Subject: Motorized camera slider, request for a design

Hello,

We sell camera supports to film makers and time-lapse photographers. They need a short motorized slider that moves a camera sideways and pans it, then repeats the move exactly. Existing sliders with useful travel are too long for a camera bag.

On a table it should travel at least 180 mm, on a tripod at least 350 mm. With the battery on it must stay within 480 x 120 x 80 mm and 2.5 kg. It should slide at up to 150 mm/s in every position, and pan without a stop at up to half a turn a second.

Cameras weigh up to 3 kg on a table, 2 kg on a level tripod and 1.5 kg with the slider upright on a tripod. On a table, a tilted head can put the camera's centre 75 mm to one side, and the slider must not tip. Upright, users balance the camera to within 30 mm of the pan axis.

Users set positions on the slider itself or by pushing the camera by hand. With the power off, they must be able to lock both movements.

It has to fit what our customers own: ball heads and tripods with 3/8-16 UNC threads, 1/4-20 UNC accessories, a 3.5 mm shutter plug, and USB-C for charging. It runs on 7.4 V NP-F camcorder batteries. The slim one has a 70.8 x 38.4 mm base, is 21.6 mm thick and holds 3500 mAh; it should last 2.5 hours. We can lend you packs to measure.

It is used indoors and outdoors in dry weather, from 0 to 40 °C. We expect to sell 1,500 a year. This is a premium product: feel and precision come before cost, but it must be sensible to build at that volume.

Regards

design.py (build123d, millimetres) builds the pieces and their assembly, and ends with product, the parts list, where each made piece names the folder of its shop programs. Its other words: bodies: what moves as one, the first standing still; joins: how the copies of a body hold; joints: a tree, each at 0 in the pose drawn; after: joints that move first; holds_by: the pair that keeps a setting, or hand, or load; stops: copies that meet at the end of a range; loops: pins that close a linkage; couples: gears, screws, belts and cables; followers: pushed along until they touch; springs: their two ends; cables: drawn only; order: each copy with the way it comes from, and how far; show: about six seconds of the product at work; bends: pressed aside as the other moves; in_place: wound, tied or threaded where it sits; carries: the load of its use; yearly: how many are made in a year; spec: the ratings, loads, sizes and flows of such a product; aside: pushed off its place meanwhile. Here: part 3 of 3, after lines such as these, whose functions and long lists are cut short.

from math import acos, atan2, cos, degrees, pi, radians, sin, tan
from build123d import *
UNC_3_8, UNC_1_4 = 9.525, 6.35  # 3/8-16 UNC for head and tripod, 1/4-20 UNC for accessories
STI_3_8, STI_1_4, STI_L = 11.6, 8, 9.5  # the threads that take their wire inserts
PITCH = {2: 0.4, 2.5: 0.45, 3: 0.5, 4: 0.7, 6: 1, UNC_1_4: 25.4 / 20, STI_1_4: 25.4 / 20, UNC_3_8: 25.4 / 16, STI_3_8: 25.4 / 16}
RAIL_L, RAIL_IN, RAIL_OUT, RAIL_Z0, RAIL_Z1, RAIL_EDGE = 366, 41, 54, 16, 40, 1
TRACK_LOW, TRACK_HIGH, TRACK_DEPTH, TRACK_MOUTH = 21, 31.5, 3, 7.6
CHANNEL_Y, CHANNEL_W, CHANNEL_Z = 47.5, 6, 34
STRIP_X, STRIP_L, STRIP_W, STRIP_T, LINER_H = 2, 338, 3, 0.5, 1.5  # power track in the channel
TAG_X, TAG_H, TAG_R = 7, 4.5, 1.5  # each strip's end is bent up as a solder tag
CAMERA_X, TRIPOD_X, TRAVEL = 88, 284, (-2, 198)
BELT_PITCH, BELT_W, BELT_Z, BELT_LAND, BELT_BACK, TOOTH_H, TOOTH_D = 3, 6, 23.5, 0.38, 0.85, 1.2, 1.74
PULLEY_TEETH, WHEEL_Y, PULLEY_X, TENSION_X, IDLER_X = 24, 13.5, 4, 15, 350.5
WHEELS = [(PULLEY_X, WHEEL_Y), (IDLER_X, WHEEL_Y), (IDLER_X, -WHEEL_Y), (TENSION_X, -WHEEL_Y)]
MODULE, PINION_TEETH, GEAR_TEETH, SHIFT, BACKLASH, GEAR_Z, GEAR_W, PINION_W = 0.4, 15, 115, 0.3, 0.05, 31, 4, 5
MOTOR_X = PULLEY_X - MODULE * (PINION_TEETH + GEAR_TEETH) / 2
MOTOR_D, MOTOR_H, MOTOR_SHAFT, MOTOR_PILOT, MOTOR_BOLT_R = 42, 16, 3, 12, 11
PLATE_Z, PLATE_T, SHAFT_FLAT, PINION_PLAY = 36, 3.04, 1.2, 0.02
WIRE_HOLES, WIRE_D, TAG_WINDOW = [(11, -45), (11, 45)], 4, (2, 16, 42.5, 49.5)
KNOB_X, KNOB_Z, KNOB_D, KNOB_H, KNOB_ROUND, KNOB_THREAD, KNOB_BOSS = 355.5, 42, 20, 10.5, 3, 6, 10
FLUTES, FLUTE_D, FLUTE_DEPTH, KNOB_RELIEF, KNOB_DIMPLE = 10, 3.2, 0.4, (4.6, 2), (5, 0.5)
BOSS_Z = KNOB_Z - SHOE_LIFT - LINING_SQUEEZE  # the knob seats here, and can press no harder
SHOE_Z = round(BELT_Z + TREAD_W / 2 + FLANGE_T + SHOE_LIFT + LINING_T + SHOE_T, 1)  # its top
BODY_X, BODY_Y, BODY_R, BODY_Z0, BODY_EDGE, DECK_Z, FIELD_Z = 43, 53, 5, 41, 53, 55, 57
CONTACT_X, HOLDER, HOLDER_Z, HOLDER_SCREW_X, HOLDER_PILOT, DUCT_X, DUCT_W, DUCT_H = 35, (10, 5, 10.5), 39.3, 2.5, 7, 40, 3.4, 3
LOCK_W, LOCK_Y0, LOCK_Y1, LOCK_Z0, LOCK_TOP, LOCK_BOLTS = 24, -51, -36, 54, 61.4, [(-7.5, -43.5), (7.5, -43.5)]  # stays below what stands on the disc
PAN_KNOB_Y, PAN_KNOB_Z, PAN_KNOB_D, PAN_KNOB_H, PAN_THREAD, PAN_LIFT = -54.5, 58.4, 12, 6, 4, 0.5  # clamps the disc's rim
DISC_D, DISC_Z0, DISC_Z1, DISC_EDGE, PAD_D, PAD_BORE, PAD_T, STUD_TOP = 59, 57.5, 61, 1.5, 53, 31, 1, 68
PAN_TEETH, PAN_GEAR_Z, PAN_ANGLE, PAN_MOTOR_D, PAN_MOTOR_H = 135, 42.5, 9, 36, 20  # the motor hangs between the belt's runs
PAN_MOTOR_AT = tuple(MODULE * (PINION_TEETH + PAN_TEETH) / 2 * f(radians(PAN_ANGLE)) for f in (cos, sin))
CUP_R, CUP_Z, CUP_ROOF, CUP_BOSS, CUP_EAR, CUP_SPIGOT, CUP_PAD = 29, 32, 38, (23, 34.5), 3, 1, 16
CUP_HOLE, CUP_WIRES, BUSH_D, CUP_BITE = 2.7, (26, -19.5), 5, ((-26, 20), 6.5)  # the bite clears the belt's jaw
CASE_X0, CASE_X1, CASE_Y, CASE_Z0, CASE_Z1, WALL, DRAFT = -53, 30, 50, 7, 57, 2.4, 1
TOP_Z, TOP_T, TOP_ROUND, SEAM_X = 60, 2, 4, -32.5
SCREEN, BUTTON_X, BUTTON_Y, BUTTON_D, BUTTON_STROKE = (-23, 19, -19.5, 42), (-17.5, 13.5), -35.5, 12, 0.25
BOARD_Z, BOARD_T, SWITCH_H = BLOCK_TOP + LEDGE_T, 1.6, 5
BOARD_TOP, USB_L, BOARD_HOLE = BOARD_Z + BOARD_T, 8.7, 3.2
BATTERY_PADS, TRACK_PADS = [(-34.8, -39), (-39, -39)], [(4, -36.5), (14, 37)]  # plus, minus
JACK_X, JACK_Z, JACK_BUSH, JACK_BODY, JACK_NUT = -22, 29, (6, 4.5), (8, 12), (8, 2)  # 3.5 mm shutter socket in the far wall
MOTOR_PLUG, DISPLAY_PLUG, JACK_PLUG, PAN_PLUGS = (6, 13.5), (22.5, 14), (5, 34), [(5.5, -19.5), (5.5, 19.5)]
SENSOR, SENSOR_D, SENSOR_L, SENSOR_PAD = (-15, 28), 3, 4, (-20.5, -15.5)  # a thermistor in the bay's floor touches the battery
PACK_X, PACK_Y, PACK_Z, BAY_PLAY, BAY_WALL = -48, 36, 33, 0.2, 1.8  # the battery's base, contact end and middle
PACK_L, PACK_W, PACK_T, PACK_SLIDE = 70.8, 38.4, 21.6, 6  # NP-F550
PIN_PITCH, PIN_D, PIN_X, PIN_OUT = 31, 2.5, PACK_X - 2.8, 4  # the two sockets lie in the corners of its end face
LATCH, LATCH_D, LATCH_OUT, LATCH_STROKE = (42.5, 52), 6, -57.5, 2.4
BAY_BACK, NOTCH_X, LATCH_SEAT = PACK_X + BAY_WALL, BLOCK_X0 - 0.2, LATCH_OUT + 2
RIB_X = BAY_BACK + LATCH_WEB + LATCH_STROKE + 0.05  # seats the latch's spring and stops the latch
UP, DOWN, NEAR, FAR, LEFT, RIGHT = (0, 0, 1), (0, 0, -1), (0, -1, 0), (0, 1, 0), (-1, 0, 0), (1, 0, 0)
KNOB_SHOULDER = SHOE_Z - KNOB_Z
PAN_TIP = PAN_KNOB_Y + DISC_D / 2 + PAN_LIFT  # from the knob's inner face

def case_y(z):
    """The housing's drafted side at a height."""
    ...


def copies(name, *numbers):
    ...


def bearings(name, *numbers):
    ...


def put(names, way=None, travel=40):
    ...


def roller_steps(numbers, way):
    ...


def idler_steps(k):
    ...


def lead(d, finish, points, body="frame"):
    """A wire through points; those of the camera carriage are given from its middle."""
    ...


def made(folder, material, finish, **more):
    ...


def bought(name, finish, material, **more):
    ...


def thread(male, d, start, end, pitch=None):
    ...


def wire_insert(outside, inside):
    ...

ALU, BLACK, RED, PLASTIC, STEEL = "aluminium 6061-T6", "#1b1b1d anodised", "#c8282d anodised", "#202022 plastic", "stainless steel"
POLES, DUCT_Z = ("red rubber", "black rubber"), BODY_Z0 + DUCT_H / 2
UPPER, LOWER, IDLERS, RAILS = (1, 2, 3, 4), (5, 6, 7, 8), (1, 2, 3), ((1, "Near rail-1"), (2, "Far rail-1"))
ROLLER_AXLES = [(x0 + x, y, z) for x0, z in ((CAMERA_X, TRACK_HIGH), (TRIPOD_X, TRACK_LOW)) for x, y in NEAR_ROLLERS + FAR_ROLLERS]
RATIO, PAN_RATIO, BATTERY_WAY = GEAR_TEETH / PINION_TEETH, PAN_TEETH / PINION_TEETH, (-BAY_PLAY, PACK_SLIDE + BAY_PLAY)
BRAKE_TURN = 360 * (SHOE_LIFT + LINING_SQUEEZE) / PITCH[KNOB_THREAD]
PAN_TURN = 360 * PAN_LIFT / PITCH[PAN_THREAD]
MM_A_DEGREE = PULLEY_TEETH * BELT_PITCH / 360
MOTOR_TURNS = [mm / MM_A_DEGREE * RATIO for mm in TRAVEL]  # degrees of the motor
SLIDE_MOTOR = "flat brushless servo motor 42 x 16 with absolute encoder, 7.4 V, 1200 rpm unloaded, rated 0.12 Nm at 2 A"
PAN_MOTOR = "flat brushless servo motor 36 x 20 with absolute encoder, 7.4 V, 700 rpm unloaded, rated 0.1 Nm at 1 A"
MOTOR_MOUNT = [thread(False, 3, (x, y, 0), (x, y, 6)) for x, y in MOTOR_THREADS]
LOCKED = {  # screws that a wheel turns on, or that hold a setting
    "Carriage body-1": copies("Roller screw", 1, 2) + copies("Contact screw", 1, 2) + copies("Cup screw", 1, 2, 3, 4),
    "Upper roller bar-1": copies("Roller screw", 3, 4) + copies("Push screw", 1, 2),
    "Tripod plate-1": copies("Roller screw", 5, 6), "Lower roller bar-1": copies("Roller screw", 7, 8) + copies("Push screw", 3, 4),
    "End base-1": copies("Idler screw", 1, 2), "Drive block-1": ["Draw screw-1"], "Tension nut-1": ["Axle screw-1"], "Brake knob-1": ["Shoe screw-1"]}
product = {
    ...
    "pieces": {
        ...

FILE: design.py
        "Strip liner": made("strip_liner", "PC", "black plastic"),
        "Power strip": made("power_strip", "nickel silver", "nickel"),
        "Wiper": made("wiper", "phosphor bronze", "bronze", flexible=True),
        "Wiper holder": made("wiper_holder", "acetal (POM)", "black plastic"),
        "Drive block": made("drive_block", ALU, BLACK),

        "End block": made("end_block", ALU, BLACK, threads=[thread(False, KNOB_THREAD, (KNOB_X, 0, SHOE_Z), (KNOB_X, 0, BOSS_Z))]),
        "End base": made("end_base", ALU, BLACK),
        "Bumper": made("bumper", "rubber NBR", "black rubber"),
        "Brake knob": made("brake_knob", ALU, RED, threads=[thread(True, KNOB_THREAD, (0, 0, KNOB_SHOULDER), (0, 0, -KNOB_RELIEF[1]))]),
        "Brake shoe": made("brake_shoe", ALU, BLACK),
        "Brake lining": made("brake_lining", "rubber NBR", "black rubber"),
        "Idler": made("idler", ALU, BLACK, set=True),
        "Idler flange": made("idler_flange", "aluminium 5052-H32", BLACK),
        "Tension nut": made("tension_nut", "stainless steel 303", STEEL),
        "Drive pulley": made("drive_pulley", ALU, "aluminium"),
        "Gear wheel": made("gear_wheel", "steel C45", "blackened steel"),  # both gear pairs are quenched, tempered and greased
        "Pan wheel": made("pan_wheel", "steel C45", "blackened steel"),
        "Pinion": made("pinion", "alloy steel 42CrMo4", "blackened steel"),
        "Motor plate": made("motor_plate", "aluminium 5052-H32", "aluminium"),
        "Roller tyre": made("roller_tyre", "acetal (POM)", "black plastic"),
        "Upper jaw": made("upper_jaw", ALU, BLACK),
        "Lower jaw": made("lower_jaw", ALU, BLACK),
        "Clamp plate": made("clamp_plate", "stainless steel 304", STEEL),
        "Carriage body": made("carriage_body", ALU, BLACK),
        "Upper roller bar": made("upper_roller_bar", ALU, RED),
        "Lower roller bar": made("lower_roller_bar", ALU, RED),
        "Pan lock": made("pan_lock", ALU, BLACK, threads=[thread(False, PAN_THREAD, (0, LOCK_Y1, PAN_KNOB_Z), (0, LOCK_Y0, PAN_KNOB_Z))]),
        "Pan knob": made("pan_knob", "brass C360", "bronze", threads=[thread(True, PAN_THREAD, (0, 0, PAN_TIP + 3.7), (0, 0, -2))]),
        "Spindle": made("spindle", "stainless steel 303", STEEL),
        "Pan disc": made("pan_disc", ALU, BLACK),
        "Disc pad": made("disc_pad", "rubber NBR", "#303032 rubber"),
        "Motor cup": made("motor_cup", ALU, BLACK),
        "Pan board": made("pan_board", "FR4", "black"),
        "Cup lid": made("cup_lid", "PC", "black plastic"),
        "Tripod plate": made("tripod_plate", ALU, BLACK),
        "Housing": made("housing", "PC-ABS", PLASTIC),
        "Screen cover": made("screen_cover", "PC-ABS", PLASTIC),
        "Button": made("button", "PC-ABS", PLASTIC),
        "Battery dock": made("battery_dock", "PC-ABS", PLASTIC),
        "Battery latch": made("battery_latch", "acetal (POM)", "#c8282d plastic"),
        "Latch spring": made("latch_spring", "stainless steel 304", STEEL),
        "Battery pin": made("battery_pin", "brass C360", "gold"),
        "Main board": made("main_board", "FR4", "black"),
        **{name: {"bought": standard, **({"finish": STEEL} if "screw" in name else {})} for standard, names in {
            "ISO10642 M3x20": ["Rail screw"], "ISO10642 M2x10": ["Cap screw"], "ISO7045 M2x5": ["Shoe screw", "Cover screw"], "ISO4762 M3x12": ["Base screw"], "ISO4762 M2x12": ["Clamp screw"],
            "ISO7380 M4x12": ["Idler screw"], "ISO7380 M4x8": ["Tension screw"], "ISO7380 M4x10": ["Axle screw"], "ISO7380 M4x18": ["Roller screw"],
            "ISO10642 M3x8": ["Pan motor screw"], "ISO10642 M3x12": ["Lock screw"], "ISO7380 M2.5x6": ["Pan board screw"], "ISO7380 M2.5x8": ["Cup screw"], "TAPPING 2.2x6.5": ["Wiper screw"],
            "ISO7380 M3x8": ["Plate screw", "Motor screw", "Housing screw"], "ISO7380 M3x10": ["Board screw", "Lower bar screw"],
            "ISO7380 M2.5x14": ["Upper bar screw"], "ISO7380 M2.5x16": ["Lower jaw screw"], "ISO7380 M2.5x25": ["Upper jaw screw"],
            "ISO4026 M3x3": ["Contact screw"], "ISO4026 M3x8": ["Push screw"], "ISO4026 M3x10": ["Draw screw"], "TAPPING 2.2x8": ["Dock screw"],
            "INSERT M2x3": ["Cover insert"], "DIN6799 1.9": ["Pin clip"], "FOOT 16x9": ["Foot"], "MAGNET 6x2.5": ["Encoder magnet"],
            "BEARING 624": ["Wheel bearing inner", "Wheel bearing outer"],
            "BEARING 6802": ["Top bearing inner", "Top bearing outer"], "BEARING 6800": ["Low bearing inner", "Low bearing outer"]}.items() for name in names},
        **{f"Roller bearing {ring}": bought("ball bearing 694 ZZ, 4 x 11 x 4, static rating 350 N", "steel", "bearing steel 100Cr6") for ring in ("inner", "outer")},
        "Pulley axle": bought("ground dowel pin 4 h6 x 30", "steel", "steel"),
        "Tension washer": bought("large washer ISO 7093 M4", STEEL, "stainless steel 304"),
        "Wave washer": bought("wave washer for a 24 bore, 1.5 free, 60 N at 0.6", "steel", "spring steel", grams=0.2),
        "Liner tape": bought("double-sided acrylic foam tape 5 x 0.5, from the roll", "black rubber", "foam"),
        "Cable bush": bought("flanged cable bush 3.6 for a 5 hole", "black rubber", "silicone"),
        "Wheel spacer": bought("plain spacer 6 x 4.1 x 2.5", STEEL, "stainless steel 304"),
        "Roller spacer": bought("plain spacer 6 x 4.1 x 7.5", STEEL, "stainless steel 304"),
        "Pulley spacer": bought("plain spacer 6 x 4.1 x 5", STEEL, "stainless steel 304"),
        **{name: bought("shim ring 6 x 4.1 x 0.5", STEEL, "stainless steel 304") for name in ("Roller shim", "Idler shim")},
        "Belt": bought("timing belt HTD 810-3M-6, glass cord", "black rubber", "rubber CR"),
        "Slide motor": bought(SLIDE_MOTOR, "blackened steel", "steel", grams=100, threads=MOTOR_MOUNT),
        "Motor shaft": bought(SLIDE_MOTOR, "steel", "steel"),
        "Pan motor": bought(PAN_MOTOR, "blackened steel", "steel", grams=70, threads=MOTOR_MOUNT),
        "Pan shaft": bought(PAN_MOTOR, "steel", "steel"),
        "Level": bought("bull's-eye level 13 x 5", "#9ccc4a plastic", "acrylic"),
        "Shutter jack": bought("3.5 mm panel jack, M6 x 0.5 bush", "nickel", "brass", grams=2, threads=[thread(True, JACK_BUSH[0], (0, 0, 0), (0, 0, JACK_BUSH[1]), 0.5)]),
        "Jack nut": bought("round nut M6 x 0.5", "nickel", "brass", threads=[thread(False, JACK_BUSH[0], (0, 0, 0), (0, 0, JACK_NUT[1]), 0.5)]),
        "Thermistor": bought("NTC thermistor 10k with leads, bead 3 x 4", "black plastic", "PBT-GF30", grams=0.2),
        "Tripod socket": bought("wire thread insert 3/8-16 UNC, 1 d long", STEEL, "stainless steel 304", threads=wire_insert(STI_3_8, UNC_3_8)),
        "Plate socket": bought("wire thread insert 1/4-20 UNC, 1.5 d long", STEEL, "stainless steel 304", threads=wire_insert(STI_1_4, UNC_1_4)),
        "USB socket": bought("USB-C receptacle, 16 pins, 5 V 3 A", STEEL, "stainless steel 304", grams=1),
        "Switch": bought("tact switch 6 x 6 x 5, 12 V 50 mA", "black plastic", "PA6", grams=0.3),
        "Switch plunger": bought("tact switch 6 x 6 x 5, 12 V 50 mA", "black plastic", "PA6"),
        "Display": bought("IPS touch display module 2.7 inch with cover glass, 3.3 V 0.3 W", "#55565a paint", "glass", grams=25),
        "Battery": bought("NP-F550 lithium-ion battery pack 7.4 V 3500 mAh with protection circuit", "#2c2c2e plastic", "ABS", grams=105),
    },
    "bodies": {
        "frame": ["Drive block-1"],
        "camera": ["Carriage body-1", "Upper roller bar-1", "Level-1", "Pan lock-1", *copies("Lock screw", 1, 2), "Top bearing outer-1", "Low bearing outer-1", "Pan motor-1", "Motor cup-1",
                   "Wave washer-1", "Cable bush-1", "Pan board-1", "Cup lid-1", "Upper jaw-1", "Clamp plate-1", *copies("Upper bar screw", 1, 2, 3, 4), *copies("Cup screw", 1, 2, 3, 4),
                   *copies("Pan motor screw", 1, 2, 3), *copies("Pan board screw", 1, 2, 3), *copies("Wiper screw", 1, 2, 3, 4),
                   *[c for name in ("Wiper", "Wiper holder", "Contact screw", "Push screw", "Upper jaw screw", "Clamp screw") for c in copies(name, 1, 2)],
                   *[c for name in ("bearing inner", "spacer", "shim", "screw") for c in copies("Roller " + name, *UPPER)]],
        "tripod": ["Tripod plate-1", "Lower roller bar-1", "Tripod socket-1", "Lower jaw-1", "Clamp plate-2", *copies("Clamp screw", 3, 4), *copies("Push screw", 3, 4),
                   *[c for name in ("Lower bar screw", "Plate socket", "Lower jaw screw") for c in copies(name, 1, 2)],
                   *[c for name in ("bearing inner", "spacer", "shim", "screw") for c in copies("Roller " + name, *LOWER)]],
        "disc": ["Spindle-1", "Pan disc-1", "Disc pad-1", "Pan wheel-1", "Encoder magnet-1", "Top bearing inner-1", "Low bearing inner-1"],
        "pan motor": ["Pan shaft-1", "Pinion-2"],
        "pan knob": ["Pan knob-1"],
        "motor": ["Motor shaft-1", "Pinion-1"],
        "pulley": ["Drive pulley-1", "Gear wheel-1", *copies("Wheel bearing outer", 4, 5)],
        "knob": ["Brake knob-1", "Shoe screw-1"],
        "shoe": ["Brake shoe-1", "Brake lining-1"],
        "battery": ["Battery-1"],
        "latch": ["Battery latch-1"],
        **{f"idler {k}": [f"Idler-{k}", f"Idler flange-{k}", f"Wheel bearing outer-{k}"] for k in IDLERS},
        **{f"roller {k}": [f"Roller tyre-{k}", f"Roller bearing outer-{k}"] for k in UPPER + LOWER},
        **{f"button {k}": [f"Button-{k}", f"Switch plunger-{k}"] for k in (1, 2)},
    },
    "joins": [
        *[[f"Liner tape-{k}", name, "glue"] for k, rail in RAILS for name in (rail, f"Strip liner-{k}")],
        *[[f"Power strip-{k}", f"Strip liner-{k}", "glue"] for k in (1, 2)],  # with an elastic glue
        *[[f"Bumper-{k}", "End block-1", "glue"] for k in (1, 2)],
        *[[f"Foot-{k}", "Drive block-1" if k < 3 else "End base-1", "glue"] for k in (1, 2, 3, 4)],
        *[[f"Wheel bearing outer-{k}", f"Idler-{k}" if k in IDLERS else "Drive pulley-1", "press"] for k in (1, 2, 3, 4, 5)],
        *[[f"Roller tyre-{k}", f"Roller bearing outer-{k}", "overmould"] for k in UPPER + LOWER],
        *[[f"Idler-{k}", f"Idler flange-{k}", "stake"] for k in IDLERS],
        ["Pulley axle-1", "Drive block-1", "press"], ["Gear wheel-1", "Drive pulley-1", "press"], ["Brake lining-1", "Brake shoe-1", "glue"],
        ["Pinion-1", "Motor shaft-1", "glue"], ["Pinion-2", "Pan shaft-1", "glue"],  # the shaft's flat carries the torque; retaining compound only keeps it on
        ["Cable bush-1", "Motor cup-1", "press"], ["Cup lid-1", "Pan board-1", "glue"], ["Thermistor-1", "Battery dock-1", "glue"],
        ["Top bearing inner-1", "Spindle-1", "press"], ["Low bearing inner-1", "Spindle-1", "press"],
        ["Pan wheel-1", "Spindle-1", "press"], ["Pan disc-1", "Spindle-1", "press"],
        ["Level-1", "Carriage body-1", "glue"], ["Encoder magnet-1", "Spindle-1", "glue"], ["Disc pad-1", "Pan disc-1", "glue"],
        *[[name, "Main board-1", "solder"] for name in ("USB socket-1", "Switch-1", "Switch-2")],
        ["Display-1", "Screen cover-1", "glue"],
        *[[f"Cover insert-{k}", "Screen cover-1", "press"] for k in (1, 2)],  # knurled, and melted in
        *[[screw, host, "glue"] for host, screws in LOCKED.items() for screw in screws],  # thread locker, which a key undoes
    ],
    "joints": [
        {"name": "motor", "type": "hinge", "on": "frame", "moves": "motor", "at": [MOTOR_X, WHEEL_Y, GEAR_Z], "axis": UP, "range": MOTOR_TURNS},
        {"name": "pulley", "type": "hinge", "on": "frame", "moves": "pulley", "at": [*WHEELS[0], BELT_Z], "axis": DOWN},
        {"name": "slide", "type": "slide", "on": "frame", "moves": "camera", "at": [CAMERA_X, 0, TRACK_HIGH], "axis": RIGHT, "range": TRAVEL},
        {"name": "tripod slide", "type": "slide", "on": "frame", "moves": "tripod", "at": [TRIPOD_X, 0, TRACK_LOW], "axis": LEFT, "range": TRAVEL},
        {"name": "pan motor", "type": "hinge", "on": "camera", "moves": "pan motor", "at": [CAMERA_X + PAN_MOTOR_AT[0], PAN_MOTOR_AT[1], PAN_GEAR_Z], "axis": DOWN},
        {"name": "pan", "type": "hinge", "on": "camera", "moves": "disc", "at": [CAMERA_X, 0, DISC_Z0], "axis": UP},
        {"name": "pan clamp", "type": "screw", "on": "camera", "moves": "pan knob", "at": [CAMERA_X, PAN_KNOB_Y, PAN_KNOB_Z], "axis": FAR, "pitch": PITCH[PAN_THREAD], "range": [0, PAN_TURN]},
        {"name": "brake", "type": "screw", "on": "frame", "moves": "knob", "at": [KNOB_X, 0, KNOB_Z], "axis": DOWN, "pitch": PITCH[KNOB_THREAD], "range": [0, BRAKE_TURN]},
        {"name": "shoe", "type": "slide", "on": "frame", "moves": "shoe", "at": [KNOB_X, 0, SHOE_Z], "axis": DOWN},
        {"name": "battery", "type": "slide", "on": "frame", "moves": "battery", "at": [PACK_X, PACK_Y, PACK_Z], "axis": NEAR, "range": BATTERY_WAY,
         "after": {"release": LATCH_STROKE}, "holds_by": ["Battery latch-1", "Battery-1"]},  # at the end of this way it lifts out of the bay
        {"name": "release", "type": "slide", "on": "frame", "moves": "latch", "at": [CASE_X0, *LATCH], "axis": RIGHT, "range": [0, LATCH_STROKE]},
        *[{"name": f"idler {k}", "type": "hinge", "on": "frame", "moves": f"idler {k}", "at": [*WHEELS[k], BELT_Z], "axis": DOWN} for k in IDLERS],
        *[{"name": f"roller {k}", "type": "hinge", "on": "camera" if k in UPPER else "tripod", "moves": f"roller {k}", "at": axle, "axis": UP} for k, axle in enumerate(ROLLER_AXLES, 1)],
        *[{"name": f"button {k}", "type": "slide", "on": "frame", "moves": f"button {k}", "at": [x, BUTTON_Y, TOP_Z], "axis": DOWN, "range": [0, BUTTON_STROKE]} for k, x in enumerate(BUTTON_X, 1)],
    ],
    "loops": [{"between": ["shoe", "knob"], "at": [KNOB_X, 0, SHOE_Z], "axis": UP}],
    "followers": [],
    "bends": [["Brake lining-1", f"Idler-{k}"] for k in (1, 2)],
    "couples": [
        {"follows": "pulley", "drive": "motor", "ratio": 1 / RATIO, "between": ["Gear wheel-1", "Pinion-1"]},
        {"follows": "pan", "drive": "pan motor", "ratio": 1 / PAN_RATIO, "between": ["Pan wheel-1", "Pinion-2"]},
        {"follows": "slide", "drive": "pulley", "ratio": MM_A_DEGREE, "between": ["Upper jaw-1", "Drive pulley-1"], "belt": "Belt-1"},
        {"follows": "tripod slide", "drive": "pulley", "ratio": MM_A_DEGREE, "between": ["Lower jaw-1", "Drive pulley-1"], "belt": "Belt-1"},
        *[{"follows": f"idler {k}", "drive": "pulley", "between": [f"Idler-{k}", "Drive pulley-1"], "belt": "Belt-1"} for k in IDLERS],
        *[{"follows": f"roller {k}", "drive": "slide" if k in UPPER else "tripod slide", "between": [f"Roller tyre-{k}", "Far rail-1" if y > 0 else "Near rail-1"], "friction": True}
          for k, (_, y, _) in enumerate(ROLLER_AXLES, 1)],
    ],
    "stops": [  # no end sensors: the motor's encoder learns where the rollers meet the bumpers
        {"joint": "slide", "at": TRAVEL[1], "between": ["Roller tyre-2", "Bumper-1"]},
        {"joint": "tripod slide", "at": TRAVEL[0], "between": ["Roller tyre-6", "Bumper-1"]},
        {"joint": "pan clamp", "at": PAN_TURN, "between": ["Pan knob-1", "Pan disc-1"]},
        {"joint": "brake", "at": 0, "between": ["Brake shoe-1", "End block-1"]},
        {"joint": "brake", "at": BRAKE_TURN, "between": ["Brake knob-1", "End block-1"]},
        {"joint": "release", "at": 0, "between": ["Battery latch-1", "Battery dock-1"]},
        {"joint": "release", "at": LATCH_STROKE, "between": ["Battery latch-1", "Housing-1"]},
        *[{"joint": "battery", "at": end, "between": ["Battery-1", "Battery dock-1"]} for end in BATTERY_WAY],
    ],
    "springs": [
        {"copy": "Latch spring-1", "from": ["latch", [LATCH_SEAT, *LATCH]], "to": ["frame", [RIB_X, *LATCH]]},
    ],

    "cables": [  # those of the motors, the display, the jack and the thermistor have several cores
        *[lead(1.6, colour, [(PIN_X + 0.9, PACK_Y + 3.5, z + way), (PIN_X + 2, PACK_Y + 4, z + 8 * way), (BAY_BACK + 2, PACK_Y + 4, z + 14 * way), (BAY_BACK + 6, 20, PACK_Z - 3 * way),
                             (x, y, PLATE_Z - 6), (x, y, BOARD_Z - 3), (x, y, BOARD_Z)])
          for colour, way, z, (x, y) in zip(POLES, (-1, 1), (PACK_Z + PIN_PITCH / 2, PACK_Z - PIN_PITCH / 2), BATTERY_PADS)],
        *[lead(1.3, colour, [(x, y, BOARD_TOP), (x, y, BOARD_TOP + 2), (u, v, BOARD_TOP + 1), (u, v, RAIL_Z1 + 0.7), (u - 1, side * (CHANNEL_Y - 0.5), RAIL_Z1 - 1), (TAG_X + STRIP_T / 2, side * CHANNEL_Y, RAIL_Z1 - 1)])
          for colour, side, (x, y), (u, v) in zip(POLES, (-1, 1), TRACK_PADS, WIRE_HOLES)],
        lead(2.5, POLES[1], [(MOTOR_X + MOTOR_D / 2, WHEEL_Y, BOARD_TOP + 6.5), (MOTOR_PLUG[0] - 2, WHEEL_Y, BOARD_TOP + 6.5), (*MOTOR_PLUG, BOARD_TOP + 4)]),
        lead(2, POLES[1], [(SCREEN[1] - 2, DISPLAY_PLUG[1], TOP_Z - TOP_T - 2), (*DISPLAY_PLUG, BOARD_TOP + 6), (*DISPLAY_PLUG, BOARD_TOP + 4)]),
        lead(1.6, POLES[1], [(JACK_X, case_y(JACK_Z) - WALL - JACK_BODY[1], JACK_Z), (JACK_X + 2, 31, JACK_Z), (JACK_X + 9, 35, JACK_Z + 2), (JACK_X + 10, 38, BOARD_TOP + 3),
                             (JACK_PLUG[0] - 3, JACK_PLUG[1] + 1, BOARD_TOP + 6), (*JACK_PLUG, BOARD_TOP + 4)]),
        lead(1.4, POLES[1], [(PACK_X + SENSOR_L, *SENSOR), (PACK_X + 12, *SENSOR),  # round the motor plate's edge
                             *[(SENSOR_PAD[0] - back, SENSOR_PAD[1], BOARD_Z - down) for back, down in ((11, 12), (9, 5.5), (3.5, 3), (0, 0))]]),
        *[lead(1, colour, [(CONTACT_X + HOLDER[0] / 2 + 0.7, side * CHANNEL_Y, HOLDER_Z), (CONTACT_X + HOLDER[0] / 2 + 0.7, side * CHANNEL_Y, DUCT_Z - 1), (DUCT_X + 0.5, side * (CHANNEL_Y - 4), DUCT_Z),
                           (DUCT_X, y + side * 3, DUCT_Z), (DUCT_X - 3, y, DUCT_Z), (x + 2, y, DUCT_Z), (x, y, BODY_Z0 - 0.5), (x, y, CUP_ROOF - 1.5), (x - 4, y, CUP_Z + 1.5), (PAN_PLUGS[0][0] + 3, y, CUP_Z + 1.5)], "camera")
          for colour, side in zip(POLES, (-1, 1)) for x, y in [(CUP_WIRES[0], CUP_WIRES[1] + side * 0.6)]],
        lead(2.5, POLES[1], [(PAN_MOTOR_AT[0] - PAN_MOTOR_D / 2 * sin(radians(45)), PAN_MOTOR_AT[1] + PAN_MOTOR_D / 2 * cos(radians(45)), CUP_Z + 2),
                             (PAN_PLUGS[1][0] + 8, PAN_PLUGS[1][1], CUP_Z + 2), (PAN_PLUGS[1][0] + 3, PAN_PLUGS[1][1], CUP_Z + 1.5)], "camera"),
    ],
    "order": [
        put("Drive block-1"), put("Pulley axle-1", UP),
        *[{"group": f"rail {k}", "steps": [put(rail), *[put(f"{name}-{k}", UP, 15) for name in ("Liner tape", "Strip liner", "Power strip")]]} for k, rail in RAILS],
        put("@rail 1", NEAR), put("@rail 2", FAR), put(copies("Rail screw", 1, 2), NEAR), put(copies("Rail screw", 5, 6), FAR),
        {"group": "camera carriage", "steps": [
            put("Carriage body-1"), put("Wave washer-1", DOWN),
            {"group": "spindle", "steps": [put("Spindle-1"), put("Pan wheel-1", DOWN), put(bearings("Top bearing", 1), UP), put(bearings("Low bearing", 1), DOWN)]}, put("@spindle", DOWN),
            {"group": "pan motor", "steps": [put(["Pan motor-1", "Pan shaft-1"]), put("Pinion-2", UP)]},
            {"group": "cup", "steps": [put("Motor cup-1"), put("Cable bush-1", DOWN), put("@pan motor", DOWN), put(copies("Pan motor screw", 1, 2, 3), UP)]},
            put("@cup", DOWN), put(copies("Cup screw", 1, 2, 3, 4), DOWN),
            put("Pan lock-1", UP), put(copies("Lock screw", 1, 2), UP), put("Pan knob-1", NEAR),
            put("Pan disc-1", UP),  # pressed on while an anvil, through the cup, backs the spindle's end
            put("Disc pad-1", UP), put("Level-1", UP), put("Encoder magnet-1", DOWN),
            put("Pan board-1", DOWN), put("Cup lid-1", DOWN), put(copies("Pan board screw", 1, 2, 3), DOWN),
            *[step for k in (1, 2) for step in (
                {"group": f"wiper {k}", "steps": [put(f"Wiper holder-{k}"), put(f"Wiper-{k}", DOWN), put(copies("Wiper screw", 2 * k - 1, 2 * k), DOWN)]}, put(f"@wiper {k}", DOWN))],
            put("Contact screw-1", NEAR), put("Contact screw-2", FAR),
            {"group": "upper bar", "steps": [put("Upper roller bar-1"), put(copies("Push screw", 1, 2), NEAR)]},
            put("@upper bar", DOWN), put(copies("Upper bar screw", 1, 2, 3, 4), UP), *roller_steps(UPPER, DOWN),
            put("Upper jaw-1", DOWN), put(copies("Upper jaw screw", 1, 2), DOWN)]},
        put("@camera carriage", RIGHT, 340),
        {"group": "tripod carriage", "steps": [
            put("Tripod plate-1"), put(["Tripod socket-1", "Plate socket-1", "Plate socket-2"], DOWN),
            {"group": "lower bar", "steps": [put("Lower roller bar-1"), put(copies("Push screw", 3, 4), NEAR)]}, put("@lower bar", DOWN), put(copies("Lower bar screw", 1, 2), UP),
            *roller_steps(LOWER, UP), put("Lower jaw-1", UP), put(copies("Lower jaw screw", 1, 2), UP)]},
        put("@tripod carriage", RIGHT, 140),
        put(copies("Rail cap", 1, 2), UP), put(copies("Cap screw", 1, 2), UP),
        {"group": "tensioner", "steps": [put("Tension nut-1"), *idler_steps(3), put("Idler shim-1", UP), put("Axle screw-1", UP)]},
        put("@tensioner", UP), put("Tension washer-1", DOWN), put("Tension screw-1", DOWN),
        {"group": "base", "steps": [put("End base-1"), put(copies("Wheel spacer", 1, 2), UP), *idler_steps(1), *idler_steps(2), put(copies("Idler screw", 1, 2), UP)]},
        put("@base", DOWN),
        {"put": ["Belt-1"], "in_place": "wound"},  # the endless belt is looped over idlers and axle while the base is still loose, before apron and gear bar its way
        {"group": "end", "steps": [put("End block-1"), put("Brake knob-1", UP), put("Brake shoe-1", DOWN), put("Brake lining-1", DOWN), put("Shoe screw-1", DOWN), put(copies("Bumper", 1, 2), LEFT)]},
        put("@end", UP), put(copies("Rail screw", 3, 4), NEAR), put(copies("Rail screw", 7, 8), FAR), put(copies("Base screw", 1, 2, 3, 4), DOWN),
        {"group": "housing", "steps": [put("Housing-1"), put("Shutter jack-1", NEAR, 20), put("Jack nut-1", FAR)]}, put("@housing", UP, 60), put("Housing screw-1", UP),
        put("Wheel spacer-3", UP, 50),
        {"group": "pulley", "steps": [put("Drive pulley-1"), put("Gear wheel-1", UP), put(bearings("Wheel bearing", 5), DOWN), put(bearings("Wheel bearing", 4), DOWN)]},
        put("@pulley", UP, 50), put("Pulley spacer-1", UP),  # the pulley has no lower flange, and slips into the slack belt
        put("Draw screw-1", RIGHT, 14),  # belt and rollers are set now, and the tension screw and the bars' screws tightened
        put("Clamp plate-1", DOWN), put(copies("Clamp screw", 1, 2), NEAR, 14), put("Clamp plate-2", UP), put(copies("Clamp screw", 3, 4), FAR, 14),
        {"group": "motor", "steps": [put(["Slide motor-1", "Motor shaft-1"]), put("Pinion-1", DOWN), put("Motor plate-1", DOWN), put(copies("Motor screw", 1, 2, 3), DOWN)]},
        put("@motor", UP), put(copies("Plate screw", 1, 2), UP),
        {"group": "board", "steps": [put("Main board-1"), put("USB socket-1", UP), put(["Switch-1", "Switch plunger-1"], UP), put(["Switch-2", "Switch plunger-2"], UP)]},
        {"put": ["@board"], "path": [[0, 2.5, 0], [0, 0, 30]]}, put(copies("Board screw", 1, 2, 3), UP),
        {"group": "cover", "steps": [put("Screen cover-1"), put("Cover insert-1", NEAR, 10), put("Cover insert-2", FAR, 10), put("Display-1", DOWN), put(copies("Button", 1, 2), DOWN)]},
        put("@cover", UP), put("Cover screw-1", NEAR), put("Cover screw-2", FAR),
        {"group": "dock", "steps": [put("Battery dock-1"), put("Thermistor-1", RIGHT), put(copies("Battery pin", 1, 2), NEAR, 8), put(copies("Pin clip", 1, 2), RIGHT), put("Battery latch-1", RIGHT), put("Latch spring-1", RIGHT)]},
        put("@dock", LEFT), put(copies("Dock screw", 1, 2, 3, 4), LEFT),
        {"put": ["Battery-1"], "path": [[0, -PACK_SLIDE, 0], [-30, 0, 0]], "aside": {"Battery latch-1": [LATCH_STROKE, 0, 0]}},
        put(copies("Foot", 1, 2, 3, 4), DOWN),
    ],
    "show": [
        {"move": {"button 1": BUTTON_STROKE}, "seconds": 0.2}, {"move": {"button 1": 0}, "seconds": 0.2},
        {"move": {"motor": MOTOR_TURNS[1], "pan motor": 90 * PAN_RATIO}, "seconds": 3}, {"move": {"motor": 0, "pan motor": 0}, "seconds": 3},
    ],
    "carries": [{"on": ["Pan disc-1"], "newtons": 35}],
    "spec": {
        "size": [None, 115, 71], "grams": 2170, "volts": 7.4, "watts": 9, "run_hours": 4,  # on an NP-F750, which fits too; the slim NP-F550 lasts 2.9
        "mates": [["Spindle-1", "3/8-16"], ["Tripod socket-1", "3/8-16"], ["Plate socket-1", "1/4-20"], ["Carriage body-1", "1/4-20"], ["End base-1", "3/8-16"]],
        "work": [{"drive": "motor", "by": "motor", "rated": 120, "out": "slide", "travel": 200, "newtons": 63},
                 {"drive": "pan motor", "by": "motor", "rated": 100, "out": "pan", "travel": 360 / PAN_RATIO, "newtons": 600}],  # 2 kg, 30 mm off the stud, upright
        "loads": [{"on": "Pan disc-1", "newtons": 35, "way": DOWN}],
    },
}
